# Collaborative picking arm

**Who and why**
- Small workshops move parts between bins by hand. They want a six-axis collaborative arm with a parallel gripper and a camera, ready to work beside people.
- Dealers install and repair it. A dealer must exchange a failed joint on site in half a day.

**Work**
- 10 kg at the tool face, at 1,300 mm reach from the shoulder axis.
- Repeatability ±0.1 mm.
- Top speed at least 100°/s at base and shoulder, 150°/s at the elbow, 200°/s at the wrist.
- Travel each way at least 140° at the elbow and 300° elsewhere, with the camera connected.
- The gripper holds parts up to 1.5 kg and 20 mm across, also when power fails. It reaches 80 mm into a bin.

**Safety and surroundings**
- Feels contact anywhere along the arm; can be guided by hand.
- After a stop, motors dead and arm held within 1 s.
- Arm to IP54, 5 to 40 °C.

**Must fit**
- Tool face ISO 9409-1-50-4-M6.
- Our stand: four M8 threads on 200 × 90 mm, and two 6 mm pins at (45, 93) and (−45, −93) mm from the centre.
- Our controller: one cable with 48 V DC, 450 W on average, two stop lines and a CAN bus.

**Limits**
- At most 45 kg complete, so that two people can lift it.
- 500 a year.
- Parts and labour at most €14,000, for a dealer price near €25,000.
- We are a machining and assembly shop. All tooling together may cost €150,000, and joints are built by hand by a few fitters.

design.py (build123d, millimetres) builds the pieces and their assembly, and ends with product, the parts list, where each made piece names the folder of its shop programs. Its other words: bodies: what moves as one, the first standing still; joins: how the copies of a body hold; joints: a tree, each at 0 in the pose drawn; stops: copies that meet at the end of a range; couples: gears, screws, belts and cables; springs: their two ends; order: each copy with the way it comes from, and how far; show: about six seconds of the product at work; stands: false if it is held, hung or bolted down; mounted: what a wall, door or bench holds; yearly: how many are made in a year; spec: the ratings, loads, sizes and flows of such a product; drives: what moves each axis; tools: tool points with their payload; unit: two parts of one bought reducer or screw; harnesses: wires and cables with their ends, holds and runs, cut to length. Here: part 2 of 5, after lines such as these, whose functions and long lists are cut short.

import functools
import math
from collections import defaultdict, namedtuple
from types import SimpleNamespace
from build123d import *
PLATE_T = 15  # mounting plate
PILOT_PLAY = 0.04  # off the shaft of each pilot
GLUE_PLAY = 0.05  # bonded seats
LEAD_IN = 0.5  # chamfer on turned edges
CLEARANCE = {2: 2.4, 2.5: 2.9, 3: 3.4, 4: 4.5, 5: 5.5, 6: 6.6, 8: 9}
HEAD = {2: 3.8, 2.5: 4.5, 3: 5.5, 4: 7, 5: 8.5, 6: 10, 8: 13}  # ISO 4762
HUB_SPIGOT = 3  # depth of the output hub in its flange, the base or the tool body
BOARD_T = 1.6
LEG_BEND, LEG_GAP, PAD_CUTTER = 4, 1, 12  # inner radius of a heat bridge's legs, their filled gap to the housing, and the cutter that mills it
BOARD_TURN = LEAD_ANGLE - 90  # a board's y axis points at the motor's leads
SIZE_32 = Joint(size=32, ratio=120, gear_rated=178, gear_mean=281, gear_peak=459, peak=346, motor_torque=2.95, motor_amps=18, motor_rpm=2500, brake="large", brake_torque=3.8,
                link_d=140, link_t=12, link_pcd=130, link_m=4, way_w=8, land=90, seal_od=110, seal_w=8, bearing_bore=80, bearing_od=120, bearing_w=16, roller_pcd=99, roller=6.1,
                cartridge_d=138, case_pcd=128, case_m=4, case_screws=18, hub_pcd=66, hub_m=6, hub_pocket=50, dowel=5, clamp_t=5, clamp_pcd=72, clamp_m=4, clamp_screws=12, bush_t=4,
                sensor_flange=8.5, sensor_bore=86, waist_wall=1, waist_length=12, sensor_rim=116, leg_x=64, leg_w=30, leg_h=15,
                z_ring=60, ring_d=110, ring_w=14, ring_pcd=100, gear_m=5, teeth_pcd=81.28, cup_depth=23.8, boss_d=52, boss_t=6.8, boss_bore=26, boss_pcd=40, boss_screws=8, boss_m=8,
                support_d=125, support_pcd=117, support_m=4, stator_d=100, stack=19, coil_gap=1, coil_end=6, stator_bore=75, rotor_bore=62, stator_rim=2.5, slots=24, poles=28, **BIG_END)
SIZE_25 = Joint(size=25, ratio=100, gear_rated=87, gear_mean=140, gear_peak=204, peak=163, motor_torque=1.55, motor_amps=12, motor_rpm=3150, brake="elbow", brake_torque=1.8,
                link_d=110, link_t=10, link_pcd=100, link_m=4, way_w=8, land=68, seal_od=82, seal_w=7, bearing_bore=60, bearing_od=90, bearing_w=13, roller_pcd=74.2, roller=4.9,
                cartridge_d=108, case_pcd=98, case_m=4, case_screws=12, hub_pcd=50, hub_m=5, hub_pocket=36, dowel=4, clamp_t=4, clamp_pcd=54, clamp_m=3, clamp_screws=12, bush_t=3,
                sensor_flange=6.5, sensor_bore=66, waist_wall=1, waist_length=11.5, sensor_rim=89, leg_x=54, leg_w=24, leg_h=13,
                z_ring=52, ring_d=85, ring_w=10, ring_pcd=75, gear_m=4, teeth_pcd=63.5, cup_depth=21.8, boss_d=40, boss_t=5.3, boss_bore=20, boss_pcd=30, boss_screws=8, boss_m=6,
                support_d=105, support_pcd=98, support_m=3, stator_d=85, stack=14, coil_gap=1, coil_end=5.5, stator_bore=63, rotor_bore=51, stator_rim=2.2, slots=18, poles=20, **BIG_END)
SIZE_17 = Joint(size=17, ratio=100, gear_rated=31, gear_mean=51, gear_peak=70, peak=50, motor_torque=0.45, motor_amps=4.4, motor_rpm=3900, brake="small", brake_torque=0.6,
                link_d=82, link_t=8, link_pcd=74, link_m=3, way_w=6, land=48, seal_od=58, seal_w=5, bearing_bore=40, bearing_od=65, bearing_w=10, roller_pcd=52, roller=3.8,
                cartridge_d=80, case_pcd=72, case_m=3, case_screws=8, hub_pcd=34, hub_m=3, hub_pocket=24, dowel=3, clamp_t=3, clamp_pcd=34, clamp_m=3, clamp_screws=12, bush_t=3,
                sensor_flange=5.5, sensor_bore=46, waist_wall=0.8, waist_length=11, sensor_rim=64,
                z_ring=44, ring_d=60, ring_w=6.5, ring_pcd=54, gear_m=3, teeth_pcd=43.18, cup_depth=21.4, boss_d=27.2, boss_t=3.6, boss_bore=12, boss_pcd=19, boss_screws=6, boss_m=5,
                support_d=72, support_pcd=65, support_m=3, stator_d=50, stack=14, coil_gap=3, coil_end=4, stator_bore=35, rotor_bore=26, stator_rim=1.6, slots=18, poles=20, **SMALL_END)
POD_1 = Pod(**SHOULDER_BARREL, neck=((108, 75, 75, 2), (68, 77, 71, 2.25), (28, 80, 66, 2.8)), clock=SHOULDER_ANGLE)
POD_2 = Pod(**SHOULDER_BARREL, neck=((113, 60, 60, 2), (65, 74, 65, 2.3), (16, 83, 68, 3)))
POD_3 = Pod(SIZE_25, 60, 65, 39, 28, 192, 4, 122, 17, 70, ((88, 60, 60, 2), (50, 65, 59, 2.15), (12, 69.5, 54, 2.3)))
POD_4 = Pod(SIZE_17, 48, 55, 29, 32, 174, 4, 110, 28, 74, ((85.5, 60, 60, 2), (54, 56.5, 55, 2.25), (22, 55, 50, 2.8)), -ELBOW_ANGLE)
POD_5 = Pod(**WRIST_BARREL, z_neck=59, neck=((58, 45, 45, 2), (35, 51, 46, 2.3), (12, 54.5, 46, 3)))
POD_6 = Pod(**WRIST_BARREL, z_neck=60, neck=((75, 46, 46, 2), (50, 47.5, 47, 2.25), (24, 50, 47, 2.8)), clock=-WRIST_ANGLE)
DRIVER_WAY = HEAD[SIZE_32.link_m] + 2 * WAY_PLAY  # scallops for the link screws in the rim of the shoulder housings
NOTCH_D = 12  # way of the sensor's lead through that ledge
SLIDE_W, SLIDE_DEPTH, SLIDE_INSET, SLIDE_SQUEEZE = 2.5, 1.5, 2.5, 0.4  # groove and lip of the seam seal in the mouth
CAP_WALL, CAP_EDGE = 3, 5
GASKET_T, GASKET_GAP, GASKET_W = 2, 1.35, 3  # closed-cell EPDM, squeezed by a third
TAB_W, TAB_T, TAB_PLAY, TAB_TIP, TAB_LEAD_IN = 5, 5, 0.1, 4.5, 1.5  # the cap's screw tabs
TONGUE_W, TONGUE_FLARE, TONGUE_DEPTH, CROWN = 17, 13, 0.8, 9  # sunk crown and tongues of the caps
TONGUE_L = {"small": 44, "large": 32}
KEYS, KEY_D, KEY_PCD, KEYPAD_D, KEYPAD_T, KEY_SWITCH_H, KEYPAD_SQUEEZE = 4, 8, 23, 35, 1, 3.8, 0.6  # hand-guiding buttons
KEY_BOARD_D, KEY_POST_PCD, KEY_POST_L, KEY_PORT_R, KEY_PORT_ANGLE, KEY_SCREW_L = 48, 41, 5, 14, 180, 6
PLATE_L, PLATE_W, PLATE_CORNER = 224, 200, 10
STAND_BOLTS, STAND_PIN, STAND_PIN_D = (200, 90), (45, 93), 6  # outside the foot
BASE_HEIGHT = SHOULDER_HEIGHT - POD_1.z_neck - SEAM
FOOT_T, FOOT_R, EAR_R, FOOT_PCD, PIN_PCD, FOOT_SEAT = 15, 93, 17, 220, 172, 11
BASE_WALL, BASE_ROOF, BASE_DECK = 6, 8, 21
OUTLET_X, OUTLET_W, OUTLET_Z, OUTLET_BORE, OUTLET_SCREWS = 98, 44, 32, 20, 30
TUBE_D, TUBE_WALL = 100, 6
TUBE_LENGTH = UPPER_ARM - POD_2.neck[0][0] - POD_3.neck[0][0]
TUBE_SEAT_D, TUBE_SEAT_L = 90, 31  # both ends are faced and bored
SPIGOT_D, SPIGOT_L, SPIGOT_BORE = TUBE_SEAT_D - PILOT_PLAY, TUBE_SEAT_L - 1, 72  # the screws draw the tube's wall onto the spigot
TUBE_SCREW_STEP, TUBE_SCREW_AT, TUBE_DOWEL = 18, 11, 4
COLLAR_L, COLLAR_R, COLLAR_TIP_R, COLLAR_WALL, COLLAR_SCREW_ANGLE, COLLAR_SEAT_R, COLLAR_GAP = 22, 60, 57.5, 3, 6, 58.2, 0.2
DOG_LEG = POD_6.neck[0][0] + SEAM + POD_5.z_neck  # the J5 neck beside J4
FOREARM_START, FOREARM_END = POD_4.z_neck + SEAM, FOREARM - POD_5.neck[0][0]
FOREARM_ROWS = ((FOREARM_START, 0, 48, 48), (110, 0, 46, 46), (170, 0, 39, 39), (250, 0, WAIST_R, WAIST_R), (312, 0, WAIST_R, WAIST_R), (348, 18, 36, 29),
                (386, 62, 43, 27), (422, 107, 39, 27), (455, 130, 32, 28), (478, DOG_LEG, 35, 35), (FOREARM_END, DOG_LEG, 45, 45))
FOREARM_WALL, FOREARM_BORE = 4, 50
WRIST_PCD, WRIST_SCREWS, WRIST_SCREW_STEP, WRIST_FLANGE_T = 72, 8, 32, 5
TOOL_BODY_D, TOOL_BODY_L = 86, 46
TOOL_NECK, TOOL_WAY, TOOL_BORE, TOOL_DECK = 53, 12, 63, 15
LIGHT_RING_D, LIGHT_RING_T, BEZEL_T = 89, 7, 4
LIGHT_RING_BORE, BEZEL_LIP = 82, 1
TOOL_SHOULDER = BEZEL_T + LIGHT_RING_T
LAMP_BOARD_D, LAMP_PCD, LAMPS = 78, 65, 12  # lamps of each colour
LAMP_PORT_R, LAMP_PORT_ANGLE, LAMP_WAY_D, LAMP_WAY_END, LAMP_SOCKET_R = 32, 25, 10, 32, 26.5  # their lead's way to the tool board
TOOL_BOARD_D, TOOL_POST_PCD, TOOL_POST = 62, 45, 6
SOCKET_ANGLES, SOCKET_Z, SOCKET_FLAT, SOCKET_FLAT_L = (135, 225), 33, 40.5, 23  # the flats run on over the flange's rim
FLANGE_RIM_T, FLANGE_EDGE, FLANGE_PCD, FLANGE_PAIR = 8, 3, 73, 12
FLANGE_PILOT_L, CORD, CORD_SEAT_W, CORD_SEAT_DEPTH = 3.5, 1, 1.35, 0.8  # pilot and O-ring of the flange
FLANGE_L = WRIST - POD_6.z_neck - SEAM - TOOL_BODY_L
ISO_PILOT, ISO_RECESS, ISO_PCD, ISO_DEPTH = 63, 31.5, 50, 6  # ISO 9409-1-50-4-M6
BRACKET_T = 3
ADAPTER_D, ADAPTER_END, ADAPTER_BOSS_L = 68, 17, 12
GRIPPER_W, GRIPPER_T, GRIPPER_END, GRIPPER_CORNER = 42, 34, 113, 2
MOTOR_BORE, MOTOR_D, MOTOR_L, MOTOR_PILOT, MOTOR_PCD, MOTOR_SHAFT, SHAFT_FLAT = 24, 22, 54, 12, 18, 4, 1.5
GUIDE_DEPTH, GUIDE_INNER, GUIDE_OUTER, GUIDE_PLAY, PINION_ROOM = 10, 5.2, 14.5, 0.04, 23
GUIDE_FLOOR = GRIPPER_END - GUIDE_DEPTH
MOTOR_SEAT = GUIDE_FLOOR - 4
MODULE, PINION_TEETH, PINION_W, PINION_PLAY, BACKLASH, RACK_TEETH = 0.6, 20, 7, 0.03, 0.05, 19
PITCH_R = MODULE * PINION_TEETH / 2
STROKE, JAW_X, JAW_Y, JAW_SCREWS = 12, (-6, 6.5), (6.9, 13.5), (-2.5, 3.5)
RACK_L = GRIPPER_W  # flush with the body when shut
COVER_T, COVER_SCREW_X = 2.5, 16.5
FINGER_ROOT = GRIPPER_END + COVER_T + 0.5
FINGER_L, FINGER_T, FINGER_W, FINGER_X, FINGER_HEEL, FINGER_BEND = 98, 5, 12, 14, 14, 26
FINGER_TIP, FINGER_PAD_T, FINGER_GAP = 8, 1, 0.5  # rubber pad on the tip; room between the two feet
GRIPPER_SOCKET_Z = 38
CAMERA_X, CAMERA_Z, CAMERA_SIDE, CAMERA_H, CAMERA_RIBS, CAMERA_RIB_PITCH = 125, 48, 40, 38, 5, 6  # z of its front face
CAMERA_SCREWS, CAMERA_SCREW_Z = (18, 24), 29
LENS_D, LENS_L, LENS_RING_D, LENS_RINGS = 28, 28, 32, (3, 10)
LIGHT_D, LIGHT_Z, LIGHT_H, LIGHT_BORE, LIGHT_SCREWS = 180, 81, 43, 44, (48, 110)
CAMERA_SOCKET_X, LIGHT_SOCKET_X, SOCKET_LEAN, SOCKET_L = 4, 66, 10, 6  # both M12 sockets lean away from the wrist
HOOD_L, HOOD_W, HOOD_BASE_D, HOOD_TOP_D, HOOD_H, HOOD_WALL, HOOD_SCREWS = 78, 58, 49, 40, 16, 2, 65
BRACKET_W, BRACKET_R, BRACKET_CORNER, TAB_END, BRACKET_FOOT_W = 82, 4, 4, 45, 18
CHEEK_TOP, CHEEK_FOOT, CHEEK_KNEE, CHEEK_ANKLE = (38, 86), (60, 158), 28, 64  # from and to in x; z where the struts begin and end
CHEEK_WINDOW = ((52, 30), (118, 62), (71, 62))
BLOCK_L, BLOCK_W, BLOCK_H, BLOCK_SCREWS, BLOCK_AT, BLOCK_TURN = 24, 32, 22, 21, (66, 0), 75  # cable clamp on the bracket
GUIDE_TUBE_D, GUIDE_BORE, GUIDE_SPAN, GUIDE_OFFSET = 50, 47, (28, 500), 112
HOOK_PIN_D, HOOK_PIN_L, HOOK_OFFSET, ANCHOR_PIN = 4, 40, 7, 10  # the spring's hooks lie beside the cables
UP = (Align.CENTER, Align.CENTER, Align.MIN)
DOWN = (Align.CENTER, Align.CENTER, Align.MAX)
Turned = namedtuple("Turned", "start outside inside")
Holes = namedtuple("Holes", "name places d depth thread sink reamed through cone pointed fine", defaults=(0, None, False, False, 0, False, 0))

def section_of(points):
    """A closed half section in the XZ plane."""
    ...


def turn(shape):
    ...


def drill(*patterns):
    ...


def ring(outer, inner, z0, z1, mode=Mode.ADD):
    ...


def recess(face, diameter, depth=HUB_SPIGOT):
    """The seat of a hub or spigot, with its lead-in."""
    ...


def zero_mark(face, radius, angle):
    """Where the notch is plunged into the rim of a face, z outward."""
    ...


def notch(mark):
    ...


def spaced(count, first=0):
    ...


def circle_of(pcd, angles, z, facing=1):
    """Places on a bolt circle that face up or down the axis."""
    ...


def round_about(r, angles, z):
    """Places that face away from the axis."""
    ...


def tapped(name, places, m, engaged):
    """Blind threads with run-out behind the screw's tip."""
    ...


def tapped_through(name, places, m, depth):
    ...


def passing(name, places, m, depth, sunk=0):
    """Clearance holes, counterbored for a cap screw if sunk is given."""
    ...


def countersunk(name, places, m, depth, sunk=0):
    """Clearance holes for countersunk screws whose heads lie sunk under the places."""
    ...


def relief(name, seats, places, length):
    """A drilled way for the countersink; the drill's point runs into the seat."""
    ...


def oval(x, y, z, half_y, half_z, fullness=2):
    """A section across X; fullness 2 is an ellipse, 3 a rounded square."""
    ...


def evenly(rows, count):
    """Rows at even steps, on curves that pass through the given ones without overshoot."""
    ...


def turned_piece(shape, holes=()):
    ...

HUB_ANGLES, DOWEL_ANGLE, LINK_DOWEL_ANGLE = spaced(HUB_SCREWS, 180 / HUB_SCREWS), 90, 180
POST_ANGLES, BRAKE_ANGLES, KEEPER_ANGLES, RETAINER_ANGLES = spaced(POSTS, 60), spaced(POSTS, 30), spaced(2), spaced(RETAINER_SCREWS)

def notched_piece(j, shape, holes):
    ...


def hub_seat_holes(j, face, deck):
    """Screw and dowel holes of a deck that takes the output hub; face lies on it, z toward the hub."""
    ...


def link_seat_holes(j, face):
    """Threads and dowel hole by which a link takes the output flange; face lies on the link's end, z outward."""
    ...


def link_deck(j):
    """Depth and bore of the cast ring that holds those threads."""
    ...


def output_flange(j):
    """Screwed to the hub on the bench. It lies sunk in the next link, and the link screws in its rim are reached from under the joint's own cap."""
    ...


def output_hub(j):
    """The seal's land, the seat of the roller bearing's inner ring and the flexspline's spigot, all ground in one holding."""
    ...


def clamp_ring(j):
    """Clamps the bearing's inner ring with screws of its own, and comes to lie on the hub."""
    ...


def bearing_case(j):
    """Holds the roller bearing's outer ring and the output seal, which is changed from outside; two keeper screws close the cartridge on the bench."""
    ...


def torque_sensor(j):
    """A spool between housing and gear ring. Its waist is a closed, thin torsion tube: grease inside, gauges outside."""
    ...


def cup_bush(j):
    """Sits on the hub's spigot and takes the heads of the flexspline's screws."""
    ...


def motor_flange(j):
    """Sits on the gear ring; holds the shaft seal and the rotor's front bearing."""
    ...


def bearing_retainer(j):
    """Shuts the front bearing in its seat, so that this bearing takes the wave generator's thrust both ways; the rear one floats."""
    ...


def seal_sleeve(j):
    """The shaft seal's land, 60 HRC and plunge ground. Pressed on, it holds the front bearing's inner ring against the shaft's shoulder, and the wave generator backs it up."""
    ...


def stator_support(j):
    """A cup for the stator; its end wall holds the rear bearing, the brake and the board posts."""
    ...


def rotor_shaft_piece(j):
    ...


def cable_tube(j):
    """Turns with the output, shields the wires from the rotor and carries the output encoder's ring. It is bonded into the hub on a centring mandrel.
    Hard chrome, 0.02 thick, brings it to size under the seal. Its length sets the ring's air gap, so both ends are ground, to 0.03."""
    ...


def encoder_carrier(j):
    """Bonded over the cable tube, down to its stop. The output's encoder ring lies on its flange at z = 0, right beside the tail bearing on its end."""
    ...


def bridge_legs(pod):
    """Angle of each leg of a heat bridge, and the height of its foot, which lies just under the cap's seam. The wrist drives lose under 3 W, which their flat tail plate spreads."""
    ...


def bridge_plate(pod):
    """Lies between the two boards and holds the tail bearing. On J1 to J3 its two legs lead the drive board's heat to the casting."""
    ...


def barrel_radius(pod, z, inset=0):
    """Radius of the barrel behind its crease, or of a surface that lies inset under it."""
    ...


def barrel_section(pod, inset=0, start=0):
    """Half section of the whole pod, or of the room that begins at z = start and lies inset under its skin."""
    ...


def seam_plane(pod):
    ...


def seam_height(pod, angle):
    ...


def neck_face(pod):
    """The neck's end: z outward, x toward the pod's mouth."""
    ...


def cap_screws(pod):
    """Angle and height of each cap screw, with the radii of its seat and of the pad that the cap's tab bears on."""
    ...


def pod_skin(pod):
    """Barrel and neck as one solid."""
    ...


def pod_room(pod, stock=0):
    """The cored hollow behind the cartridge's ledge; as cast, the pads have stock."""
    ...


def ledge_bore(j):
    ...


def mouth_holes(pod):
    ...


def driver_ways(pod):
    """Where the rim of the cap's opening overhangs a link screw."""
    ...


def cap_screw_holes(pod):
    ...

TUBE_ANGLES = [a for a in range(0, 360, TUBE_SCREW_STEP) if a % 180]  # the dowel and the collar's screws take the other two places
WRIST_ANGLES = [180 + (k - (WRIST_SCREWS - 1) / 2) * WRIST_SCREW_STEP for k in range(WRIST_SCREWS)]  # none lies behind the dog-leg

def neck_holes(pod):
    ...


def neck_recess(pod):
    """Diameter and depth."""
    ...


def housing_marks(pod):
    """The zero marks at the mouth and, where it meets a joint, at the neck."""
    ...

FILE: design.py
def housing(pod):
    j, groove = pod.joint, 2 * (pod.mouth - SLIDE_INSET)
    skin, room = pod_skin(pod), pod_room(pod)
    with BuildPart() as casting:
        add(skin)
        if pod in (POD_2, POD_3):  # spigot in the upper arm tube
            with Locations(neck_face(pod)):
                Cylinder(SPIGOT_D / 2, SPIGOT_L, align=UP)
            chamfer(casting.faces().sort_by(Axis.X)[-1].edges(), 1)
        else:  # seat of the output flange or the forearm
            recess(neck_face(pod), *neck_recess(pod))
        add(room, mode=Mode.SUBTRACT)
        split(bisect_by=seam_plane(pod), keep=Keep.BOTTOM)
        r = j.cartridge_d / 2  # seat of the bearing cartridge
        revolve(section_of([(0, 0), (r + LEAD_IN, 0), (r, LEAD_IN), (r, j.z_shoulder), (ledge_bore(j) / 2, j.z_shoulder),
                            (ledge_bore(j) / 2, j.z_collar + 1), (0, j.z_collar + 1)]), axis=Axis.Z, mode=Mode.SUBTRACT)
        with Locations((ledge_bore(j) / 2, 0, j.z_shoulder - 1)):
            Cylinder(NOTCH_D / 2, j.z_collar - j.z_shoulder + 2, align=UP, mode=Mode.SUBTRACT)
        ring(groove + SLIDE_W, groove - SLIDE_W, 0, SLIDE_DEPTH, Mode.SUBTRACT)
        drill(*mouth_holes(pod), *neck_holes(pod), *cap_screw_holes(pod))
        for angle, foot in bridge_legs(pod):  # the cutter runs out beside the pads
            with BuildSketch(Rot(0, 0, angle) * Pos(j.leg_x + LEG_GAP - PAD_CUTTER / 2, 0, foot - 1)):
                SlotCenterToCenter(j.leg_w, PAD_CUTTER, rotation=90)
            extrude(amount=2 * j.leg_h, mode=Mode.SUBTRACT)
        for way in driver_ways(pod):
            with Locations(way):
                Cylinder(DRIVER_WAY / 2, 30, align=UP, mode=Mode.SUBTRACT)
        for mark in filter(None, housing_marks(pod)):
            notch(mark)
    return casting.part


def tab_holes(pod):
    return [Holes("screw pilots", [round_about(s.pad, [s.angle], s.z)[0] for s in cap_screws(pod)], 2, TAB_T + 1, through=True)]


KEY_ANGLES, KEY_POST_ANGLES = spaced(KEYS, 45), spaced(2, 90)


def key_board_z(pod):
    return pod.length - CAP_WALL - KEY_POST_L


def key_holes(pod):
    return Holes("button holes", circle_of(KEY_PCD, KEY_ANGLES, pod.length), KEY_D + 0.4, CAP_WALL, through=True)


def tongue_outline(pod):
    """A round-ended tongue that flares into the crown; y runs along the pod."""
    crown, tip, half, wide = pod.length - CROWN, pod.length - TONGUE_L[pod.joint.end], TONGUE_W / 2, pod.radius / 2
    with BuildSketch() as tongue:
        Polygon((-half, tip), (half, tip), (half + 2, crown), (wide, crown), (wide, pod.length), (-wide, pod.length), (-wide, crown), (-half - 2, crown), align=None)
        fillet(tongue.vertices().group_by(Axis.Y)[1].sort_by(Axis.X)[1:3], TONGUE_FLARE)
        fillet(tongue.vertices().group_by(Axis.Y)[0], half)
    return tongue.sketch


def cap_skin(pod):
    """The barrel; the crown and its tongues lie a step lower."""
    tongue = tongue_outline(pod)
    with BuildPart() as skin:
        revolve(barrel_section(pod), axis=Axis.Z)
        with BuildPart(mode=Mode.SUBTRACT):
            with Locations((0, 0, pod.length - CROWN)):
                Cylinder(pod.radius, 2 * CROWN, align=UP)
            for angle in (90, 180, 270) if pod == POD_4 else (180,):
                extrude(Plane.YZ.rotated((0, 0, angle)) * tongue, amount=pod.radius + 2)
            revolve(barrel_section(pod, TONGUE_DEPTH, pod.crease), axis=Axis.Z, mode=Mode.SUBTRACT)
    return skin.part


def cap_room_section(pod):
    return barrel_section(pod, CAP_WALL, pod.crease)


def cap_fittings(pod, keys=False):
    """What stands inside a cap: four screw tabs, and on the last cap two posts for the button board."""
    with BuildPart() as rebates:
        with Locations(*[Rot(0, 0, s.angle) * Pos(s.pad - TAB_PLAY, 0, s.z) * Rot(0, 0.55, 0) for s in cap_screws(pod)]):
            Box(15, 3 * TAB_W, 40, align=(Align.MIN, Align.CENTER, Align.CENTER))
        with Locations(*[Rot(0, 0, s.angle) * Pos(s.pad - TAB_PLAY, 0, s.z - TAB_TIP + TAB_LEAD_IN) * Rot(0, 30, 0) for s in cap_screws(pod)]):
            Box(TAB_T, 2 * TAB_W, 3 * TAB_LEAD_IN, align=(Align.MIN, Align.CENTER, Align.CENTER))
        split(bisect_by=seam_plane(pod).offset(GASKET_T + 0.3), keep=Keep.BOTTOM)
    with BuildPart() as fittings:
        for s in cap_screws(pod):
            with BuildSketch(Rot(0, 0, s.angle) * Pos(s.pad - TAB_PLAY - TAB_T, 0, s.z - TAB_TIP)):
                Rectangle(14, TAB_W, align=(Align.MIN, Align.CENTER))
            extrude(amount=pod.length - s.z + 5, taper=-0.6)
        if keys:
            with Locations(*circle_of(KEY_POST_PCD, KEY_POST_ANGLES, key_board_z(pod))):
                Cone(2.4, 2.5, KEY_POST_L + 2, align=UP)
                Cone(0.9, 0.85, KEY_POST_L, align=UP, mode=Mode.SUBTRACT)
        revolve(barrel_section(pod, CAP_WALL - 1, pod.crease), axis=Axis.Z, mode=Mode.INTERSECT)
        add(rebates.part, mode=Mode.SUBTRACT)
    return fittings.part


def cap(pod, keys=False):
    skin, fittings = cap_skin(pod), cap_fittings(pod, keys)
    with BuildPart() as shell:
        add(skin)
        revolve(cap_room_section(pod), axis=Axis.Z, mode=Mode.SUBTRACT)
        split(bisect_by=seam_plane(pod).offset(GASKET_GAP), keep=Keep.TOP)
        add(fittings)
        drill(*tab_holes(pod), *[key_holes(pod)] * keys)
    return shell.part


def gasket_outline(pod):
    """Centre and half axes of the ellipse that the seam cuts from the barrel, a little inside the skin."""
    high, low = (barrel_radius(pod, seam_height(pod, a)) / math.cos(math.radians(pod.slant)) for a in (0, 180))
    centre = (high - low) / 2
    side = math.sqrt(barrel_radius(pod, pod.seam + centre * math.sin(math.radians(pod.slant))) ** 2 - centre**2)
    return round(centre, 1), round((high + low) / 2 - 0.3, 1), round(side - 0.3, 1)


def gasket(pod):
    centre, a, b = gasket_outline(pod)
    with BuildPart() as seal:
        with BuildSketch(), Locations((centre, 0)):
            Ellipse(a, b)
            Ellipse(a - GASKET_W, b - GASKET_W, mode=Mode.SUBTRACT)
        extrude(amount=GASKET_T)
    return seal.part


def make_button_pad():
    with BuildPart() as pad:
        Cylinder(KEYPAD_D / 2, KEYPAD_T, align=DOWN)
        with PolarLocations(KEY_PCD / 2, KEYS, KEY_ANGLES[0]):
            Cone(KEY_D / 2, KEY_D / 2 - 0.1, CAP_WALL + 0.5, align=UP)
        fillet(pad.edges().group_by(Axis.Z)[-1], 1)
        ring(KEYPAD_D, KEYPAD_D - 2 * KEYPAD_T, -KEY_POST_L - KEYPAD_SQUEEZE, 0)  # the board presses on this rim, which seals the pad against the cap
    return pad.part


# ================================================================ plate and base
FOOT_ANGLES, PIN_ANGLES = spaced(4, 45), (90, 270)
BASE_FACE = Pos(0, 0, BASE_HEIGHT)
BASE_MARK = zero_mark(BASE_FACE, POD_1.mouth, 90)
OUTLET_FACE = Pos(OUTLET_X, 0, OUTLET_Z) * Rot(0, 90, 0)


def plate_holes():
    top = Pos(0, 0, PLATE_T)
    return [passing("stand bolts", [top * p for p in GridLocations(*STAND_BOLTS, 2, 2).local_locations], 8, PLATE_T)._replace(sink=(15, 8.5)),
            Holes("stand pins", [top * Rot(0, 0, a) * Pos(*STAND_PIN) for a in (0, 180)], STAND_PIN_D, PLATE_T, reamed=True, through=True),
            tapped_through("foot threads", circle_of(FOOT_PCD, FOOT_ANGLES, PLATE_T), 8, PLATE_T),
            Holes("pin holes", circle_of(PIN_PCD, PIN_ANGLES, PLATE_T), 5, 7, reamed=True)]


def make_mounting_plate():
    with BuildPart() as plate:
        with BuildSketch():
            RectangleRounded(PLATE_L, PLATE_W, PLATE_CORNER)
        extrude(amount=PLATE_T)
        chamfer(plate.edges().group_by(Axis.Z)[-1], LEAD_IN)
        drill(*plate_holes())
    return plate.part


def base_skin(stock=0):
    """A flared column on a foot with four ears, and the boss of the cable outlet."""
    top, r = BASE_HEIGHT + stock, POD_1.mouth
    with BuildPart() as skin:
        with BuildSketch(Plane.XY.offset(-stock)) as foot:
            RectangleRounded(2 * FOOT_R, 2 * FOOT_R, FOOT_R - 20)
            for angle in FOOT_ANGLES[:2]:
                SlotCenterToCenter(FOOT_PCD, 2 * EAR_R, rotation=angle)
            fillet([v for v in foot.vertices() if 0.6 * FOOT_R < min(abs(v.X), abs(v.Y)) and math.hypot(v.X, v.Y) < FOOT_PCD / 2 - 2], 8)
        extrude(amount=FOOT_T + stock, taper=2)
        fillet(skin.edges().group_by(Axis.Z)[-1], 3)
        with BuildSketch(Plane.XZ):
            with BuildLine():
                wall = Polyline((FOOT_R - 4, FOOT_T - 1), (0, FOOT_T - 1), (0, top), (r, top), (r + 0.7, FOOT_T + 28))
                TangentArc(wall @ 1, wall @ 0, tangent=wall % 1)
            make_face()
        revolve(axis=Axis.Z)
        with BuildSketch(Plane.XY.offset(-stock)):
            with Locations((OUTLET_X + 1.8 + stock / 2, 0)):
                Rectangle(40, OUTLET_W + 2, align=(Align.MAX, Align.CENTER))
        extrude(amount=OUTLET_Z + 18 + stock, taper=1.5)
    return skin.part


def base_room(below=0):
    r, boss, deck = POD_1.mouth - BASE_WALL, SIZE_32.land / 2, BASE_HEIGHT - BASE_DECK
    with BuildSketch(Plane.XZ) as section:
        Polygon((0, -below), (r + 9 + below / 30, -below), (r + 8.5, FOOT_T), (r, FOOT_T + 22), (r - 1, BASE_HEIGHT - BASE_ROOF), (boss + 6, BASE_HEIGHT - BASE_ROOF), (boss, deck), (0, deck), align=None)
        fillet([v for v in section.vertices() if v.X > 1 and v.Y > 1], 4)
    return section.sketch


def base_holes():
    return SimpleNamespace(
        top=[Holes("cable way", [BASE_FACE], 24, BASE_DECK, through=True), *hub_seat_holes(SIZE_32, BASE_FACE, BASE_DECK)],
        heads=[Holes("hub screw seats", circle_of(SIZE_32.hub_pcd, HUB_ANGLES, BASE_HEIGHT - BASE_DECK, -1), HEAD[SIZE_32.hub_m] + 1, BASE_DECK - SIZE_32.link_t)],
        seats=[Holes("bolt seats", circle_of(FOOT_PCD, FOOT_ANGLES, FOOT_T), 18, FOOT_T - FOOT_SEAT)],
        under=[passing("foot bolts", circle_of(FOOT_PCD, FOOT_ANGLES, 0, -1), 8, FOOT_T), Holes("pin holes", circle_of(PIN_PCD, PIN_ANGLES, 0, -1), 5.02, 7, reamed=True)],
        outlet=[Holes("outlet", [OUTLET_FACE], OUTLET_BORE, 32, through=True), tapped("socket threads", [OUTLET_FACE * p for p in circle_of(OUTLET_SCREWS, (90, 270), 0)], 3, 6)])


def make_base():
    skin, holes = base_skin(), base_holes()
    with BuildPart() as base:
        add(skin)
        split(bisect_by=Plane(OUTLET_FACE), keep=Keep.BOTTOM)
        revolve(base_room(), axis=Axis.Z, mode=Mode.SUBTRACT)
        recess(BASE_FACE, SIZE_32.land)
        drill(*holes.top, *holes.heads, *holes.seats, *holes.under, *holes.outlet)
        notch(BASE_MARK)
    return base.part


# ================================================================ upper arm and forearm
COLLAR_ANGLES = (COLLAR_SCREW_ANGLE, 180 - COLLAR_SCREW_ANGLE)
TUBE_ENDS = (Pos(), Pos(0, 0, TUBE_LENGTH) * Rot(180, 0, 0))
TUBE_DOWELS = [end * round_about(TUBE_D / 2, [angle], TUBE_SCREW_AT)[0] for end, angle in zip(TUBE_ENDS, (0, 180))]


def tube_holes():  # under the collars
    collar, wall = [a + half for half in (0, 180) for a in COLLAR_ANGLES], (TUBE_D - TUBE_SEAT_D) / 2
    return [countersunk("spigot screws", [end * p for end in TUBE_ENDS for p in round_about(TUBE_D / 2, TUBE_ANGLES, TUBE_SCREW_AT)], 5, wall + 0.5, 0.2),
            tapped_through("collar threads", [end * p for end in TUBE_ENDS for p in round_about(TUBE_D / 2, collar, TUBE_SCREW_AT)], 3, wall + 0.2),
            Holes("dowels", TUBE_DOWELS, TUBE_DOWEL + 0.02, wall + 0.5, reamed=True, through=True)]


def make_upper_arm_tube():
    with BuildPart() as tube:
        ring(TUBE_D, TUBE_D - 2 * TUBE_WALL, 0, TUBE_LENGTH)
        for end in TUBE_ENDS:
            recess(end * Rot(180, 0, 0), TUBE_SEAT_D, TUBE_SEAT_L)
        drill(*tube_holes())
    return tube.part


def collar_holes():
    return [countersunk("collar screws", round_about(COLLAR_R, COLLAR_ANGLES, TUBE_SCREW_AT - COLLAR_GAP), 3, COLLAR_R - TUBE_D / 2 + 0.5, COLLAR_R - COLLAR_SEAT_R)]


def collar_section(inset=0):
    """The collar's outline, or with inset the hollow under it."""
    bore = TUBE_D / 2 + 0.1 - inset
    with BuildSketch(Plane.XZ) as section:
        Polygon((bore, 0), (COLLAR_R - inset, 0), (COLLAR_TIP_R - inset, COLLAR_L - inset), (bore, COLLAR_L - inset), align=None)
        fillet(section.vertices().sort_by_distance((COLLAR_R, COLLAR_L))[0], 4 - inset)
    return section.sketch


def collar_blank():
    with BuildPart() as hollow:
        revolve(collar_section(COLLAR_WALL), axis=Axis.Z)
        with BuildSketch(Plane.XY.offset(TUBE_SCREW_AT - 4)):  # ribs beside each screw bear on the tube
            with Locations(*circle_of(TUBE_D + 0.5, [a + side * 3.4 for a in COLLAR_ANGLES for side in (-1, 1)], 0)):
                Rectangle(10, 1.5, align=(Align.MIN, Align.CENTER))
        extrude(amount=COLLAR_L, taper=-0.6, mode=Mode.SUBTRACT)
    with BuildPart() as half:
        revolve(collar_section(), axis=Axis.Z)
        add(hollow.part, mode=Mode.SUBTRACT)
        split(bisect_by=Plane.XZ.offset(-0.1).rotated((-0.6, 0, 0)), keep=Keep.BOTTOM)
    return half.part


def make_collar_half():
    blank = collar_blank()
    with BuildPart() as half:
        add(blank)
        drill(*collar_holes())
    return half.part


ROOT_FACE = Pos(FOREARM_START, 0, 0) * Rot(0, -90, 0)
WRIST_FACE = Pos(FOREARM_END, 0, DOG_LEG) * Rot(0, 90, 0)
FOREARM_MARK = zero_mark(ROOT_FACE, POD_4.mouth, 180)
FOREARM_DECK, ROOT_BORE = link_deck(SIZE_17)
WRIST_SPIGOT, WRIST_SPIGOT_L = FOREARM_BORE + 10 - 2 * PILOT_PLAY, HUB_SPIGOT - 0.3


def forearm_skin():
    with BuildPart() as skin:
        loft([oval(x, 0, shift, thick, wide) for x, shift, wide, thick in evenly(FOREARM_ROWS, 26)])
    return skin.part


def forearm_room(beyond=5):
    rows = []
    for before, (x, shift, wide, thick), after in zip(FOREARM_ROWS, FOREARM_ROWS[1:], FOREARM_ROWS[2:]):
        rows.append((x, shift, wide - FOREARM_WALL * math.hypot(1, (after[1] - before[1]) / (after[0] - before[0])), thick - FOREARM_WALL))
    mouth = (DOG_LEG, FOREARM_BORE / 2 + 1, FOREARM_BORE / 2 + 1)
    rows = [(FOREARM_START + FOREARM_DECK, *rows[0][1:]), *rows[:-1], (rows[-1][0], *mouth), (FOREARM_END - 10, *mouth)]
    with BuildPart() as room:
        loft([oval(x, 0, shift, thick, wide) for x, shift, wide, thick in evenly(rows, 24)])
        for face, bore, depth in ((ROOT_FACE, ROOT_BORE, FOREARM_DECK + 2), (WRIST_FACE, FOREARM_BORE, 17)):
            with Locations(face * Pos(0, 0, beyond)):
                Cylinder(bore / 2, beyond + depth, align=DOWN)
    return room.part


def wrist_holes():
    """Scallops along the flare, with a screw seat at the end of each."""
    seats = countersunk("wrist screws", [WRIST_FACE * p for p in circle_of(WRIST_PCD, WRIST_ANGLES, -WRIST_FLANGE_T, -1)], 4, WRIST_FLANGE_T, 0.07)
    return [relief("scallops", seats, seats.places, 55), seats]


def make_forearm():
    skin, room = forearm_skin(), forearm_room()
    with BuildPart() as forearm:
        add(skin)
        for face, (_, _, r, _) in ((ROOT_FACE, FOREARM_ROWS[0]), (WRIST_FACE, FOREARM_ROWS[-1])):  # both milled rims are broken
            revolve(face * section_of([(r - LEAD_IN - 1, 1), (r + 2, 1), (r + 2, -LEAD_IN - 2)]), axis=Axis(face), mode=Mode.SUBTRACT)
        with Locations(WRIST_FACE):
            Cylinder(WRIST_SPIGOT / 2, WRIST_SPIGOT_L, align=UP)
        chamfer(forearm.faces().sort_by(Axis.X)[-1].edges(), LEAD_IN)
        add(room, mode=Mode.SUBTRACT)
        recess(ROOT_FACE, SIZE_17.link_d, SIZE_17.link_t)
        drill(*link_seat_holes(SIZE_17, ROOT_FACE), *wrist_holes())
        notch(FOREARM_MARK)
    return forearm.part


# ================================================================ tool body and flange; z runs toward the tool
TOOL_HUB_FACE = Rot(180, 0, 0)
FLANGE_ANGLES = [a + side * FLANGE_PAIR for a in spaced(4) for side in (-1, 1)]
TOOL_POST_ANGLES, ISO_ANGLES = spaced(4), spaced(4, 45)
LAMP_NETS = ("+24V", "RED", "GREEN", "BLUE")
SOCKET_THREAD, SOCKET_PITCH = 8, 0.5  # M8 x 0.5, the panel thread of IEC 61076-2-104 sockets
TOOL_MARK = zero_mark(Pos(0, 0, TOOL_SHOULDER) * TOOL_HUB_FACE, TOOL_BODY_D / 2, 270)


def tool_nets(side):
    """The eight poles of a tool socket."""
    return [f"IN_{side}1", f"OUT_{side}1", f"OUT_{side}2", f"OUT_{side}3", f"+24V_{side}", f"IN_{side}3", f"IN_{side}2", "GND"]


def socket_holes(places, depth):
    return Holes("socket threads", places, SOCKET_THREAD, depth, depth, through=True, fine=SOCKET_PITCH)


def tool_body():
    shape = Turned(0, [(TOOL_NECK - GLUE_PLAY, TOOL_SHOULDER), (TOOL_BODY_D, TOOL_BODY_L)], [(SIZE_17.land, HUB_SPIGOT), (TOOL_WAY, TOOL_DECK),
                   (TOOL_BORE, TOOL_BODY_L - CORD_SEAT_DEPTH), (TOOL_BORE + 2 * CORD_SEAT_W, TOOL_BODY_L)])
    return shape, [*hub_seat_holes(SIZE_17, TOOL_HUB_FACE, TOOL_DECK), tapped("flange threads", circle_of(FLANGE_PCD, FLANGE_ANGLES, TOOL_BODY_L), 4, 7)]


def lamp_way():
    """Takes the lamp board's socket, and runs on as a groove past the tool board's edge."""
    return Holes("lamp lead's way", circle_of(2 * LAMP_PORT_R, [LAMP_PORT_ANGLE], TOOL_SHOULDER, -1), LAMP_WAY_D, LAMP_WAY_END - TOOL_SHOULDER)


def tool_body_inner_holes():
    return [tapped("post threads", circle_of(TOOL_POST_PCD, TOOL_POST_ANGLES, TOOL_DECK), 3, 6),
            socket_holes(round_about(SOCKET_FLAT, SOCKET_ANGLES, SOCKET_Z), SOCKET_FLAT - TOOL_BORE / 2 + 0.5)]


def socket_flats(end, length):
    with Locations(*round_about(SOCKET_FLAT, SOCKET_ANGLES, end - length / 2)):
        Box(length, TOOL_BODY_D / 2, 5, align=UP, mode=Mode.SUBTRACT)


def make_tool_body():
    shape, holes = tool_body()
    with BuildPart() as body:
        turn(shape)
        socket_flats(TOOL_BODY_L, SOCKET_FLAT_L)
        drill(*holes, lamp_way(), *tool_body_inner_holes())
        notch(TOOL_MARK)
    return body.part


def tool_flange():
    """ISO 9409-1-50-4-M6."""
    shape = Turned(-FLANGE_PILOT_L, [(TOOL_BORE - PILOT_PLAY, 0), (TOOL_BODY_D, FLANGE_RIM_T), (ISO_PILOT - 0.02, FLANGE_L)], [(0, FLANGE_L - ISO_DEPTH), (ISO_RECESS, FLANGE_L)])
    return shape, [passing("body screws", circle_of(FLANGE_PCD, FLANGE_ANGLES, FLANGE_RIM_T), 4, FLANGE_RIM_T, 5),
                   tapped("tool threads", circle_of(ISO_PCD, ISO_ANGLES, FLANGE_L), 6, 9.5),  # blind, so that no water gets in
                   Holes("tool dowel hole", circle_of(ISO_PCD, [180], FLANGE_L), 6, ISO_DEPTH, reamed=True)]

def light_ring():
    """Opal; the lamps behind it shine straight at its wall."""
    return Turned(BEZEL_T, [(LIGHT_RING_D, TOOL_SHOULDER)], [(LIGHT_RING_BORE, TOOL_SHOULDER)]), []


def light_bezel():
    """Centres the light ring, closes the lamps' room and takes the seam seal's lip."""
    end = BEZEL_T + BEZEL_LIP
    return Turned(0, [(LIGHT_RING_D, BEZEL_T), (LIGHT_RING_BORE - 4 * GLUE_PLAY, end)], [(TOOL_NECK, end)]), []


def round_board(diameter, hole, pcd, angles, screw=3.2):
    with BuildPart() as board:
        with BuildSketch():
            Circle(diameter / 2)
            if hole:
                Circle(hole / 2, mode=Mode.SUBTRACT)
            with Locations(*circle_of(pcd, angles, 0)):
                Circle(screw / 2, mode=Mode.SUBTRACT)
        extrude(amount=BOARD_T)
    return board.part


# ================================================================ gripper
BOSS_SCREW_Z, BOSS_SCREW_ANGLES = ADAPTER_END + ADAPTER_BOSS_L / 2, (90, 270)
JAW_MIDDLE = sum(JAW_Y) / 2


def tool_adapter():
    """Mates with ISO 9409-1-50-4-M6, through the camera bracket."""
    end = ADAPTER_END + ADAPTER_BOSS_L
    shape = Turned(1 - ISO_DEPTH, [(ISO_RECESS - PILOT_PLAY, BRACKET_T), (ADAPTER_D, ADAPTER_END), (MOTOR_BORE - PILOT_PLAY, end)], [(8, end)])
    return shape, [passing("flange screws", circle_of(ISO_PCD, ISO_ANGLES, ADAPTER_END), 6, ADAPTER_END - BRACKET_T, 6.5),
                   Holes("dowel hole", circle_of(ISO_PCD, [180], BRACKET_T, -1), 6.02, 8, reamed=True),
                   tapped_through("gripper threads", round_about(MOTOR_BORE / 2, BOSS_SCREW_ANGLES, BOSS_SCREW_Z), 4, MOTOR_BORE / 2 - 3)]


def gripper_holes():
    return SimpleNamespace(
        motor=[Holes("motor bore", circle_of(0, [0], ADAPTER_END, -1), MOTOR_BORE, MOTOR_SEAT - ADAPTER_END)],
        head=[Holes("motor pilot", circle_of(0, [0], GUIDE_FLOOR), MOTOR_PILOT, GUIDE_FLOOR - MOTOR_SEAT, through=True),
              passing("motor screws", circle_of(MOTOR_PCD, (0, 180), GUIDE_FLOOR), 2, GUIDE_FLOOR - MOTOR_SEAT),
              tapped("cover threads", circle_of(2 * COVER_SCREW_X, (0, 180), GRIPPER_END), 3, 8 - COVER_T)],
        sides=[countersunk("adapter screws", round_about(GRIPPER_T / 2, BOSS_SCREW_ANGLES, BOSS_SCREW_Z), 4, (GRIPPER_T - MOTOR_BORE) / 2 + 0.5, 0.1),
               socket_holes(round_about(GRIPPER_W / 2, [180], GRIPPER_SOCKET_Z), (GRIPPER_W - MOTOR_BORE) / 2 + 1)])


def make_gripper_body():
    holes = gripper_holes()
    with BuildPart() as body:
        with BuildSketch(Plane.XY.offset(ADAPTER_END)):
            RectangleRounded(GRIPPER_W, GRIPPER_T, GRIPPER_CORNER)
        extrude(amount=GRIPPER_END - ADAPTER_END)
        with BuildSketch(Plane.XY.offset(GUIDE_FLOOR)):  # two guideways with the pinion's room between them
            with GridLocations(0, GUIDE_INNER + GUIDE_OUTER, 1, 2):
                Rectangle(GRIPPER_W, GUIDE_OUTER - GUIDE_INNER)
            Rectangle(PINION_ROOM, 2 * GUIDE_OUTER)
        extrude(amount=GUIDE_DEPTH, mode=Mode.SUBTRACT)
        drill(*holes.motor, *holes.head, *holes.sides)
    return body.part


def make_gripper_pinion():
    pressure = math.radians(20)
    base, root, tip = PITCH_R * math.cos(pressure), PITCH_R - 1.25 * MODULE, PITCH_R + MODULE
    involute = lambda a: math.tan(a) - a
    half = lambda r: (math.pi * MODULE / 2 - BACKLASH) / 2 / PITCH_R + involute(pressure) - involute(math.acos(base / max(r, base)))
    point = lambda r, side: (r * math.cos(half(r)), side * r * math.sin(half(r)))
    with BuildSketch() as tooth:
        with BuildLine():
            for side in (-1, 1):
                Spline(*[point(base + (tip - base) * k / 4, side) for k in range(5)])
            Line(point(tip, -1), point(tip, 1))
            Polyline(point(base, -1), point(root - 0.3, -1), point(root - 0.3, 1), point(base, 1))
        make_face()
    with BuildPart() as pinion:
        with BuildSketch():
            Circle(root)
            with PolarLocations(0, PINION_TEETH):
                add(tooth.sketch)
            add(shaft_section(PINION_PLAY), mode=Mode.SUBTRACT)
        extrude(amount=PINION_W)
    return pinion.part


def shaft_section(play=0):
    """The gripper motor's shaft with its flat."""
    with BuildSketch() as section:
        Circle((MOTOR_SHAFT + play) / 2)
        split(bisect_by=Plane.YZ.offset(SHAFT_FLAT + play / 2), keep=Keep.BOTTOM)
    return section.sketch


def jaw_holes():
    return [tapped("finger threads", [Pos(x, JAW_MIDDLE, FINGER_ROOT) for x in JAW_SCREWS], 2.5, 10 - FINGER_T)]


JAW_FLANKS = (PITCH_R - MODULE, GUIDE_OUTER - GUIDE_PLAY)
JAW_HEIGHTS = (GUIDE_FLOOR + GUIDE_PLAY, GRIPPER_END - GUIDE_PLAY)


def make_gripper_jaw():
    """A hardened and ground rack with a post for the finger; it runs greased between the hard-anodised body and the cover."""
    pitch, flank = math.pi * MODULE, math.tan(math.radians(20)) * MODULE
    with BuildPart() as jaw:
        with Locations((0, JAW_FLANKS[0], JAW_HEIGHTS[0])):
            Box(RACK_L, JAW_FLANKS[1] - JAW_FLANKS[0], JAW_HEIGHTS[1] - JAW_HEIGHTS[0], align=(Align.CENTER, Align.MIN, Align.MIN))
        with Locations((sum(JAW_X) / 2, JAW_MIDDLE, FINGER_ROOT)):
            Box(JAW_X[1] - JAW_X[0], JAW_Y[1] - JAW_Y[0], COVER_T + 1, align=DOWN)
        with BuildSketch(Plane.XY.offset(GUIDE_FLOOR)):
            with Locations((0, PITCH_R)), GridLocations(pitch, 0, RACK_TEETH, 1):
                Polygon((-pitch / 4 - 1.25 * flank, -1.25 * MODULE), (pitch / 4 + 1.25 * flank, -1.25 * MODULE),
                        (pitch / 4 - 1.25 * flank, 1.25 * MODULE), (-pitch / 4 + 1.25 * flank, 1.25 * MODULE), align=None)
        extrude(amount=GUIDE_DEPTH, mode=Mode.SUBTRACT)
        drill(*jaw_holes())
    return jaw.part


def cover_outline():
    with BuildSketch() as outline:
        RectangleRounded(GRIPPER_W, GRIPPER_T, GRIPPER_CORNER)
        with PolarLocations(0, 2), Locations((JAW_X[1] + STROKE, JAW_MIDDLE)):  # the windows' ends stop the jaws
            Rectangle(JAW_X[1] - JAW_X[0] + STROKE + 0.5, JAW_Y[1] - JAW_Y[0] + 0.5, align=(Align.MAX, Align.CENTER), mode=Mode.SUBTRACT)
    return outline.sketch


def cover_holes():
    return [countersunk("cover screws", circle_of(2 * COVER_SCREW_X, (0, 180), COVER_T), 3, COVER_T)]


def make_gripper_cover():
    with BuildPart() as cover:
        extrude(cover_outline(), amount=COVER_T)
        drill(*cover_holes())
    return cover.part


FINGER_PLACE = Pos(0, 0, FINGER_ROOT) * Rot(90, 0, 0)


def finger_outline():
    """Foot, slim leg and a tip that curves in to the middle; y runs along the finger."""
    back, knee = FINGER_X + FINGER_T, FINGER_L - FINGER_BEND
    with BuildSketch() as outline:
        with BuildLine():
            Polyline((back, knee), (back, 0), (JAW_X[0], 0), (JAW_X[0], FINGER_T), (FINGER_X, FINGER_T), (FINGER_X, knee))
            outer = TangentArc((back, knee), (FINGER_PAD_T + 3, FINGER_L), tangent=(0, 1))
            inner = TangentArc((FINGER_X, knee), (FINGER_PAD_T, FINGER_L - FINGER_TIP), tangent=(0, 1))
            Polyline(outer @ 1, (FINGER_PAD_T, FINGER_L), inner @ 1)
        make_face()
        fillet(outline.vertices().sort_by_distance((FINGER_X, FINGER_T))[0], 3.5)
    return outline.sketch


def finger_holes():
    return [countersunk("jaw screws", [Pos(x, FINGER_T, -JAW_MIDDLE) * Rot(-90, 0, 0) for x in JAW_SCREWS], 2.5, FINGER_T, 0.05)]


def make_finger():
    with BuildPart() as finger:
        extrude(Plane.XY.offset(FINGER_W / 2) * finger_outline(), amount=FINGER_W / 2 + GUIDE_OUTER, dir=(0, 0, -1))
        with Locations((0, FINGER_HEEL, -FINGER_W / 2)):  # only the foot reaches across to its jaw
            Box(GRIPPER_W, FINGER_L, GUIDE_OUTER, align=(Align.CENTER, Align.MIN, Align.MAX), mode=Mode.SUBTRACT)
        with Locations((FINGER_GAP - JAW_X[0], 0, -FINGER_GAP)):  # room for the other finger's foot
            Box(GRIPPER_W, FINGER_HEEL, FINGER_W, align=(Align.MAX, Align.MIN, Align.MIN), mode=Mode.SUBTRACT)
        drill(*finger_holes())
    return finger.part


def make_finger_pad():
    with BuildPart() as pad:
        with BuildSketch():
            Rectangle(FINGER_TIP, FINGER_W)
        extrude(amount=FINGER_PAD_T)
    return pad.part


# ================================================================ camera bracket and hood
BRACKET_BEND = BRACKET_R + BRACKET_T
WEB_HALF, WEB_END, FOOT_START = BRACKET_W / 2 - BRACKET_BEND, CAMERA_X - CAMERA_SIDE / 2 - BRACKET_BEND, BRACKET_W / 2 + BRACKET_R
CHEEK_SPAN = (BRACKET_BEND, LIGHT_Z - BRACKET_BEND)
BLOCK_SEAT = Pos(*BLOCK_AT) * Rot(0, 0, BLOCK_TURN) * Rot(180, 0, 0)
CAMERA_SOCKET = Pos(CAMERA_SOCKET_X, 0, CAMERA_H) * Rot(0, SOCKET_LEAN, 0) * Pos(0, 0, SOCKET_L)
LIGHT_SOCKET = Pos(LIGHT_SOCKET_X, 0, 0) * Rot(0, SOCKET_LEAN, 0) * Pos(0, 0, 2 * SOCKET_L)


def block_screws(z):
    return circle_of(BLOCK_SCREWS, (90, 270), z)


def light_screws():
    return GridLocations(*LIGHT_SCREWS, 2, 2).local_locations


def camera_screws():
    """On the camera's side that lies on the bracket's tab."""
    return [Pos(-CAMERA_SIDE / 2, 0, CAMERA_Z - CAMERA_SCREW_Z) * Rot(0, -90, 0) * p for p in GridLocations(*CAMERA_SCREWS, 2, 2).local_locations]


def bracket_web():
    """Lies on the tool face, ISO 9409-1-50-4-M6, and reaches out to the camera."""
    with BuildSketch() as web:
        Rectangle(WEB_END, 2 * WEB_HALF, align=(Align.MIN, Align.CENTER))
        fillet(web.vertices().group_by(Axis.X)[-1], BRACKET_CORNER)
        Circle(ADAPTER_D / 2)
        Circle(ISO_RECESS / 2 + 0.2, mode=Mode.SUBTRACT)
        with Locations(*circle_of(ISO_PCD, [*ISO_ANGLES, 180], 0)):
            Circle(CLEARANCE[6] / 2, mode=Mode.SUBTRACT)
        with Locations(*[(BLOCK_SEAT * p).position for p in block_screws(0)]):
            Circle(CLEARANCE[4] / 2, mode=Mode.SUBTRACT)
    return web.sketch


def bracket_cheek():
    """Two slanted struts and a rail round a window; y runs along the tool."""
    (top, bottom), (rear, front) = CHEEK_SPAN, zip(CHEEK_TOP, CHEEK_FOOT)
    edge = lambda x0, x1: [(x0, top), (x0, CHEEK_KNEE), (x1, CHEEK_ANKLE), (x1, bottom)]
    with BuildSketch() as cheek:
        Polygon(*edge(*front), *edge(*rear)[::-1], align=None)
        Polygon(*CHEEK_WINDOW, align=None, mode=Mode.SUBTRACT)
        fillet([v for v in cheek.vertices() if top + 1 < v.Y < bottom - 1], BRACKET_CORNER)
    return cheek.sketch


def bracket_foot():
    """Carries the light; y runs outward from the bend."""
    with BuildSketch() as foot:
        with Locations((CHEEK_FOOT[0], 0)):
            Rectangle(CHEEK_FOOT[1] - CHEEK_FOOT[0], BRACKET_FOOT_W, align=Align.MIN)
        fillet(foot.vertices().group_by(Axis.Y)[-1], BRACKET_CORNER)
        with Locations((CAMERA_X, LIGHT_SCREWS[1] / 2 - FOOT_START)), GridLocations(LIGHT_SCREWS[0], 0, 2, 1):  # slots take up the scatter of four bends
            SlotCenterToCenter(1.5, CLEARANCE[4], rotation=90, mode=Mode.SUBTRACT)
    return foot.sketch


def bracket_tab():
    """Carries the camera; x runs along the tool."""
    with BuildSketch() as tab:
        with Locations((BRACKET_BEND, 0)):
            Rectangle(TAB_END - BRACKET_BEND, CAMERA_SIDE, align=(Align.MIN, Align.CENTER))
        fillet(tab.vertices().group_by(Axis.X)[-1], BRACKET_CORNER)
        with Locations((CAMERA_SCREW_Z, 0)), GridLocations(*CAMERA_SCREWS, 2, 2):
            Circle(CLEARANCE[3] / 2, mode=Mode.SUBTRACT)
    return tab.sketch


def bracket_bend(centre, along, toward, length):
    """A quarter turn of the sheet, right-handed about along, that begins on the side toward."""
    with BuildSketch(Plane(centre, x_dir=toward, z_dir=along)) as quarter:
        Circle(BRACKET_BEND)
        Circle(BRACKET_R, mode=Mode.SUBTRACT)
        Rectangle(BRACKET_BEND, BRACKET_BEND, align=Align.MIN, mode=Mode.INTERSECT)
    extrude(quarter.sketch, amount=length, dir=along)


def make_camera_bracket():
    """One blank: a web with a tab for the camera, and two open cheeks whose feet carry the light."""
    web, cheek, foot, tab = bracket_web(), bracket_cheek(), bracket_foot(), bracket_tab()
    with BuildPart() as bracket:
        bracket_bend((CHEEK_TOP[0], WEB_HALF, CHEEK_SPAN[0]), (1, 0, 0), (0, 0, -1), CHEEK_TOP[1] - CHEEK_TOP[0])
        extrude(Plane.XZ.offset(-BRACKET_W / 2) * cheek, amount=BRACKET_T, dir=(0, -1, 0))
        bracket_bend((CHEEK_FOOT[0], FOOT_START, CHEEK_SPAN[1]), (1, 0, 0), (0, 0, 1), CHEEK_FOOT[1] - CHEEK_FOOT[0])
        extrude(Pos(0, FOOT_START, LIGHT_Z) * foot, amount=BRACKET_T, dir=(0, 0, -1))
        mirror(about=Plane.XZ)
        extrude(web, amount=BRACKET_T)
        bracket_bend((WEB_END, -CAMERA_SIDE / 2, BRACKET_BEND), (0, 1, 0), (1, 0, 0), CAMERA_SIDE)
        extrude(Plane.ZY.offset(-WEB_END - BRACKET_BEND) * tab, amount=BRACKET_T, dir=(-1, 0, 0))
    return bracket.part


def hood_holes():
    return [passing("light screws", circle_of(HOOD_SCREWS, (0, 180), HOOD_WALL), 3, HOOD_WALL), Holes("lens", [Pos(0, 0, HOOD_H)], LENS_D + 3, HOOD_WALL)]


def hood_section(inset=0):
    """The hood's cone with the fillet at its foot, or with inset the hollow under it."""
    base, top, floor = HOOD_BASE_D / 2 - 0.75 * inset, HOOD_TOP_D / 2 - 0.75 * inset, HOOD_WALL - inset
    with BuildSketch(Plane.XZ) as section:
        Polygon((0, floor - 1), (base + 4, floor - 1), (base + 4, floor), (base, floor), (top, HOOD_H - inset), (0, HOOD_H - inset), align=None)
        fillet(section.vertices().sort_by_distance((base, floor))[0], HOOD_WALL / 2 + inset)
        fillet(section.vertices().sort_by_distance((top, HOOD_H))[0], 1.5 * HOOD_WALL - inset)
    return section.sketch


def make_camera_hood():
    """Closes the light's bore round the lens."""
    cone, hollow = hood_section(), hood_section(HOOD_WALL)
    with BuildPart() as hood:
        with BuildSketch():
            SlotOverall(HOOD_L, HOOD_W)
        extrude(amount=HOOD_WALL, taper=2)
        revolve(cone, axis=Axis.Z)
        revolve(hollow, axis=Axis.Z, mode=Mode.SUBTRACT)
        drill(*hood_holes())
    return hood.part


# ================================================================ the made pieces that come in several sizes
def make_j1_housing():
    return housing(POD_1)


def make_j2_housing():
    return housing(POD_2)


def make_j3_housing():
    return housing(POD_3)


def make_j4_housing():
    return housing(POD_4)


def make_j5_housing():
    return housing(POD_5)


def make_j6_housing():
    return housing(POD_6)


def make_shoulder_cap():
    return cap(POD_1)


def make_shoulder_gasket():
    return gasket(POD_1)


def make_elbow_cap():
    return cap(POD_3)


def make_elbow_gasket():
    return gasket(POD_3)


def make_roll_cap():
    return cap(POD_4)


def make_roll_gasket():
    return gasket(POD_4)


def make_wrist_cap():
    return cap(POD_5)


def make_wrist_gasket():
    return gasket(POD_5)


def make_button_cap():
    return cap(POD_6, keys=True)


def make_output_flange_32():
    return turned_piece(*output_flange(SIZE_32))


def make_output_hub_32():
    return turned_piece(*output_hub(SIZE_32))


def make_clamp_ring_32():
    return turned_piece(*clamp_ring(SIZE_32))


def make_bearing_case_32():
    return notched_piece(SIZE_32, *bearing_case(SIZE_32))


def make_torque_sensor_32():
    return notched_piece(SIZE_32, *torque_sensor(SIZE_32))


def make_cup_bush_32():
    return turned_piece(*cup_bush(SIZE_32))


def make_motor_flange_32():
    return notched_piece(SIZE_32, *motor_flange(SIZE_32))


def make_stator_support_32():
    return notched_piece(SIZE_32, *stator_support(SIZE_32))


def make_rotor_shaft_32():
    return rotor_shaft_piece(SIZE_32)


def make_cable_tube_32():
    return cable_tube(SIZE_32)


def make_output_flange_25():
    return turned_piece(*output_flange(SIZE_25))


def make_output_hub_25():
    return turned_piece(*output_hub(SIZE_25))


def make_clamp_ring_25():
    return turned_piece(*clamp_ring(SIZE_25))


def make_bearing_case_25():
    return notched_piece(SIZE_25, *bearing_case(SIZE_25))


def make_torque_sensor_25():
    return notched_piece(SIZE_25, *torque_sensor(SIZE_25))


def make_cup_bush_25():
    return turned_piece(*cup_bush(SIZE_25))


def make_motor_flange_25():
    return notched_piece(SIZE_25, *motor_flange(SIZE_25))


def make_stator_support_25():
    return notched_piece(SIZE_25, *stator_support(SIZE_25))


def make_rotor_shaft_25():
    return rotor_shaft_piece(SIZE_25)


def make_cable_tube_25():
    return cable_tube(SIZE_25)


def make_output_flange_17():
    return turned_piece(*output_flange(SIZE_17))


def make_output_hub_17():
    return turned_piece(*output_hub(SIZE_17))


def make_clamp_ring_17():
    return turned_piece(*clamp_ring(SIZE_17))


def make_bearing_case_17():
    return notched_piece(SIZE_17, *bearing_case(SIZE_17))


def make_torque_sensor_17():
    return notched_piece(SIZE_17, *torque_sensor(SIZE_17))


def make_cup_bush_17():
    return turned_piece(*cup_bush(SIZE_17))


def make_motor_flange_17():
    return notched_piece(SIZE_17, *motor_flange(SIZE_17))


def make_stator_support_17():
    return notched_piece(SIZE_17, *stator_support(SIZE_17))


def make_rotor_shaft_17():
    return rotor_shaft_piece(SIZE_17)


def make_cable_tube_17():
    return cable_tube(SIZE_17)


def make_bearing_retainer_large():
    return bearing_retainer(SIZE_32)


def make_seal_sleeve_large():
    return turned_piece(*seal_sleeve(SIZE_32))


def make_encoder_carrier_large():
    return turned_piece(*encoder_carrier(SIZE_32))


def make_bearing_retainer_small():
    return bearing_retainer(SIZE_17)


def make_seal_sleeve_small():
    return turned_piece(*seal_sleeve(SIZE_17))


def make_encoder_carrier_small():
    return turned_piece(*encoder_carrier(SIZE_17))


def make_heat_bridge_32():
    return bridge_plate(POD_1)


def make_heat_bridge_25():
    return bridge_plate(POD_3)


def make_tail_plate_17():
    return bridge_plate(POD_4)


def make_drive_board_large():
    return round_board(SIZE_32.driver_d, SIZE_32.board_hole, SIZE_32.post_pcd, [a - BOARD_TURN for a in POST_ANGLES])


def make_reading_board_large():
    return round_board(SIZE_32.reader_d, SIZE_32.tube_d + 2, SIZE_32.post_pcd, [a - BOARD_TURN for a in POST_ANGLES])


def make_drive_board_small():
    return round_board(SIZE_17.driver_d, SIZE_17.board_hole, SIZE_17.post_pcd, [a - BOARD_TURN for a in POST_ANGLES])


def make_reading_board_small():
    return round_board(SIZE_17.reader_d, SIZE_17.tube_d + 2, SIZE_17.post_pcd, [a - BOARD_TURN for a in POST_ANGLES])


def make_tool_board():
    return round_board(TOOL_BOARD_D, SIZE_17.board_hole, TOOL_POST_PCD, TOOL_POST_ANGLES)


def make_button_board():
    return round_board(KEY_BOARD_D, 0, KEY_POST_PCD, KEY_POST_ANGLES, 2.4)


def make_lamp_board():
    return plain_ring(LAMP_BOARD_D, TOOL_NECK + 0.4, BOARD_T)


def make_light_bezel():
    return turned_piece(*light_bezel())


def make_light_ring():
    return turned_piece(*light_ring())


def make_tool_flange():
    shape, holes = tool_flange()
    with BuildPart() as flange:
        turn(shape)
        with BuildSketch(Plane.XZ), Locations((TOOL_BODY_D / 2 - FLANGE_EDGE, FLANGE_RIM_T - FLANGE_EDGE)):  # the rim's rounded edge
            Rectangle(2 * FLANGE_EDGE, 2 * FLANGE_EDGE, align=Align.MIN)
            Circle(FLANGE_EDGE, mode=Mode.SUBTRACT)
        revolve(axis=Axis.Z, mode=Mode.SUBTRACT)
        socket_flats(FLANGE_RIM_T, FLANGE_RIM_T)
        drill(*holes)
    return flange.part


def make_tool_adapter():
    return turned_piece(*tool_adapter())


# ================================================================ conduit guide with its reserve
def make_conduit_guide():
    return plain_ring(GUIDE_TUBE_D, GUIDE_BORE, GUIDE_SPAN[1] - GUIDE_SPAN[0])


def hook_pin(z, reach=HOOK_PIN_L / 2):
    """A place on the line of a pin that the spring hooks on."""
    return Pos(HOOK_OFFSET, reach, z) * Rot(-90, 0, 0)


def hook_pin_hole(diameter, z):
    return Holes("hook pin", [hook_pin(z, diameter / 2), hook_pin(z, -diameter / 2) * Rot(180, 0, 0)], HOOK_PIN_D, round(diameter / 2 - 10), reamed=True, through=True)
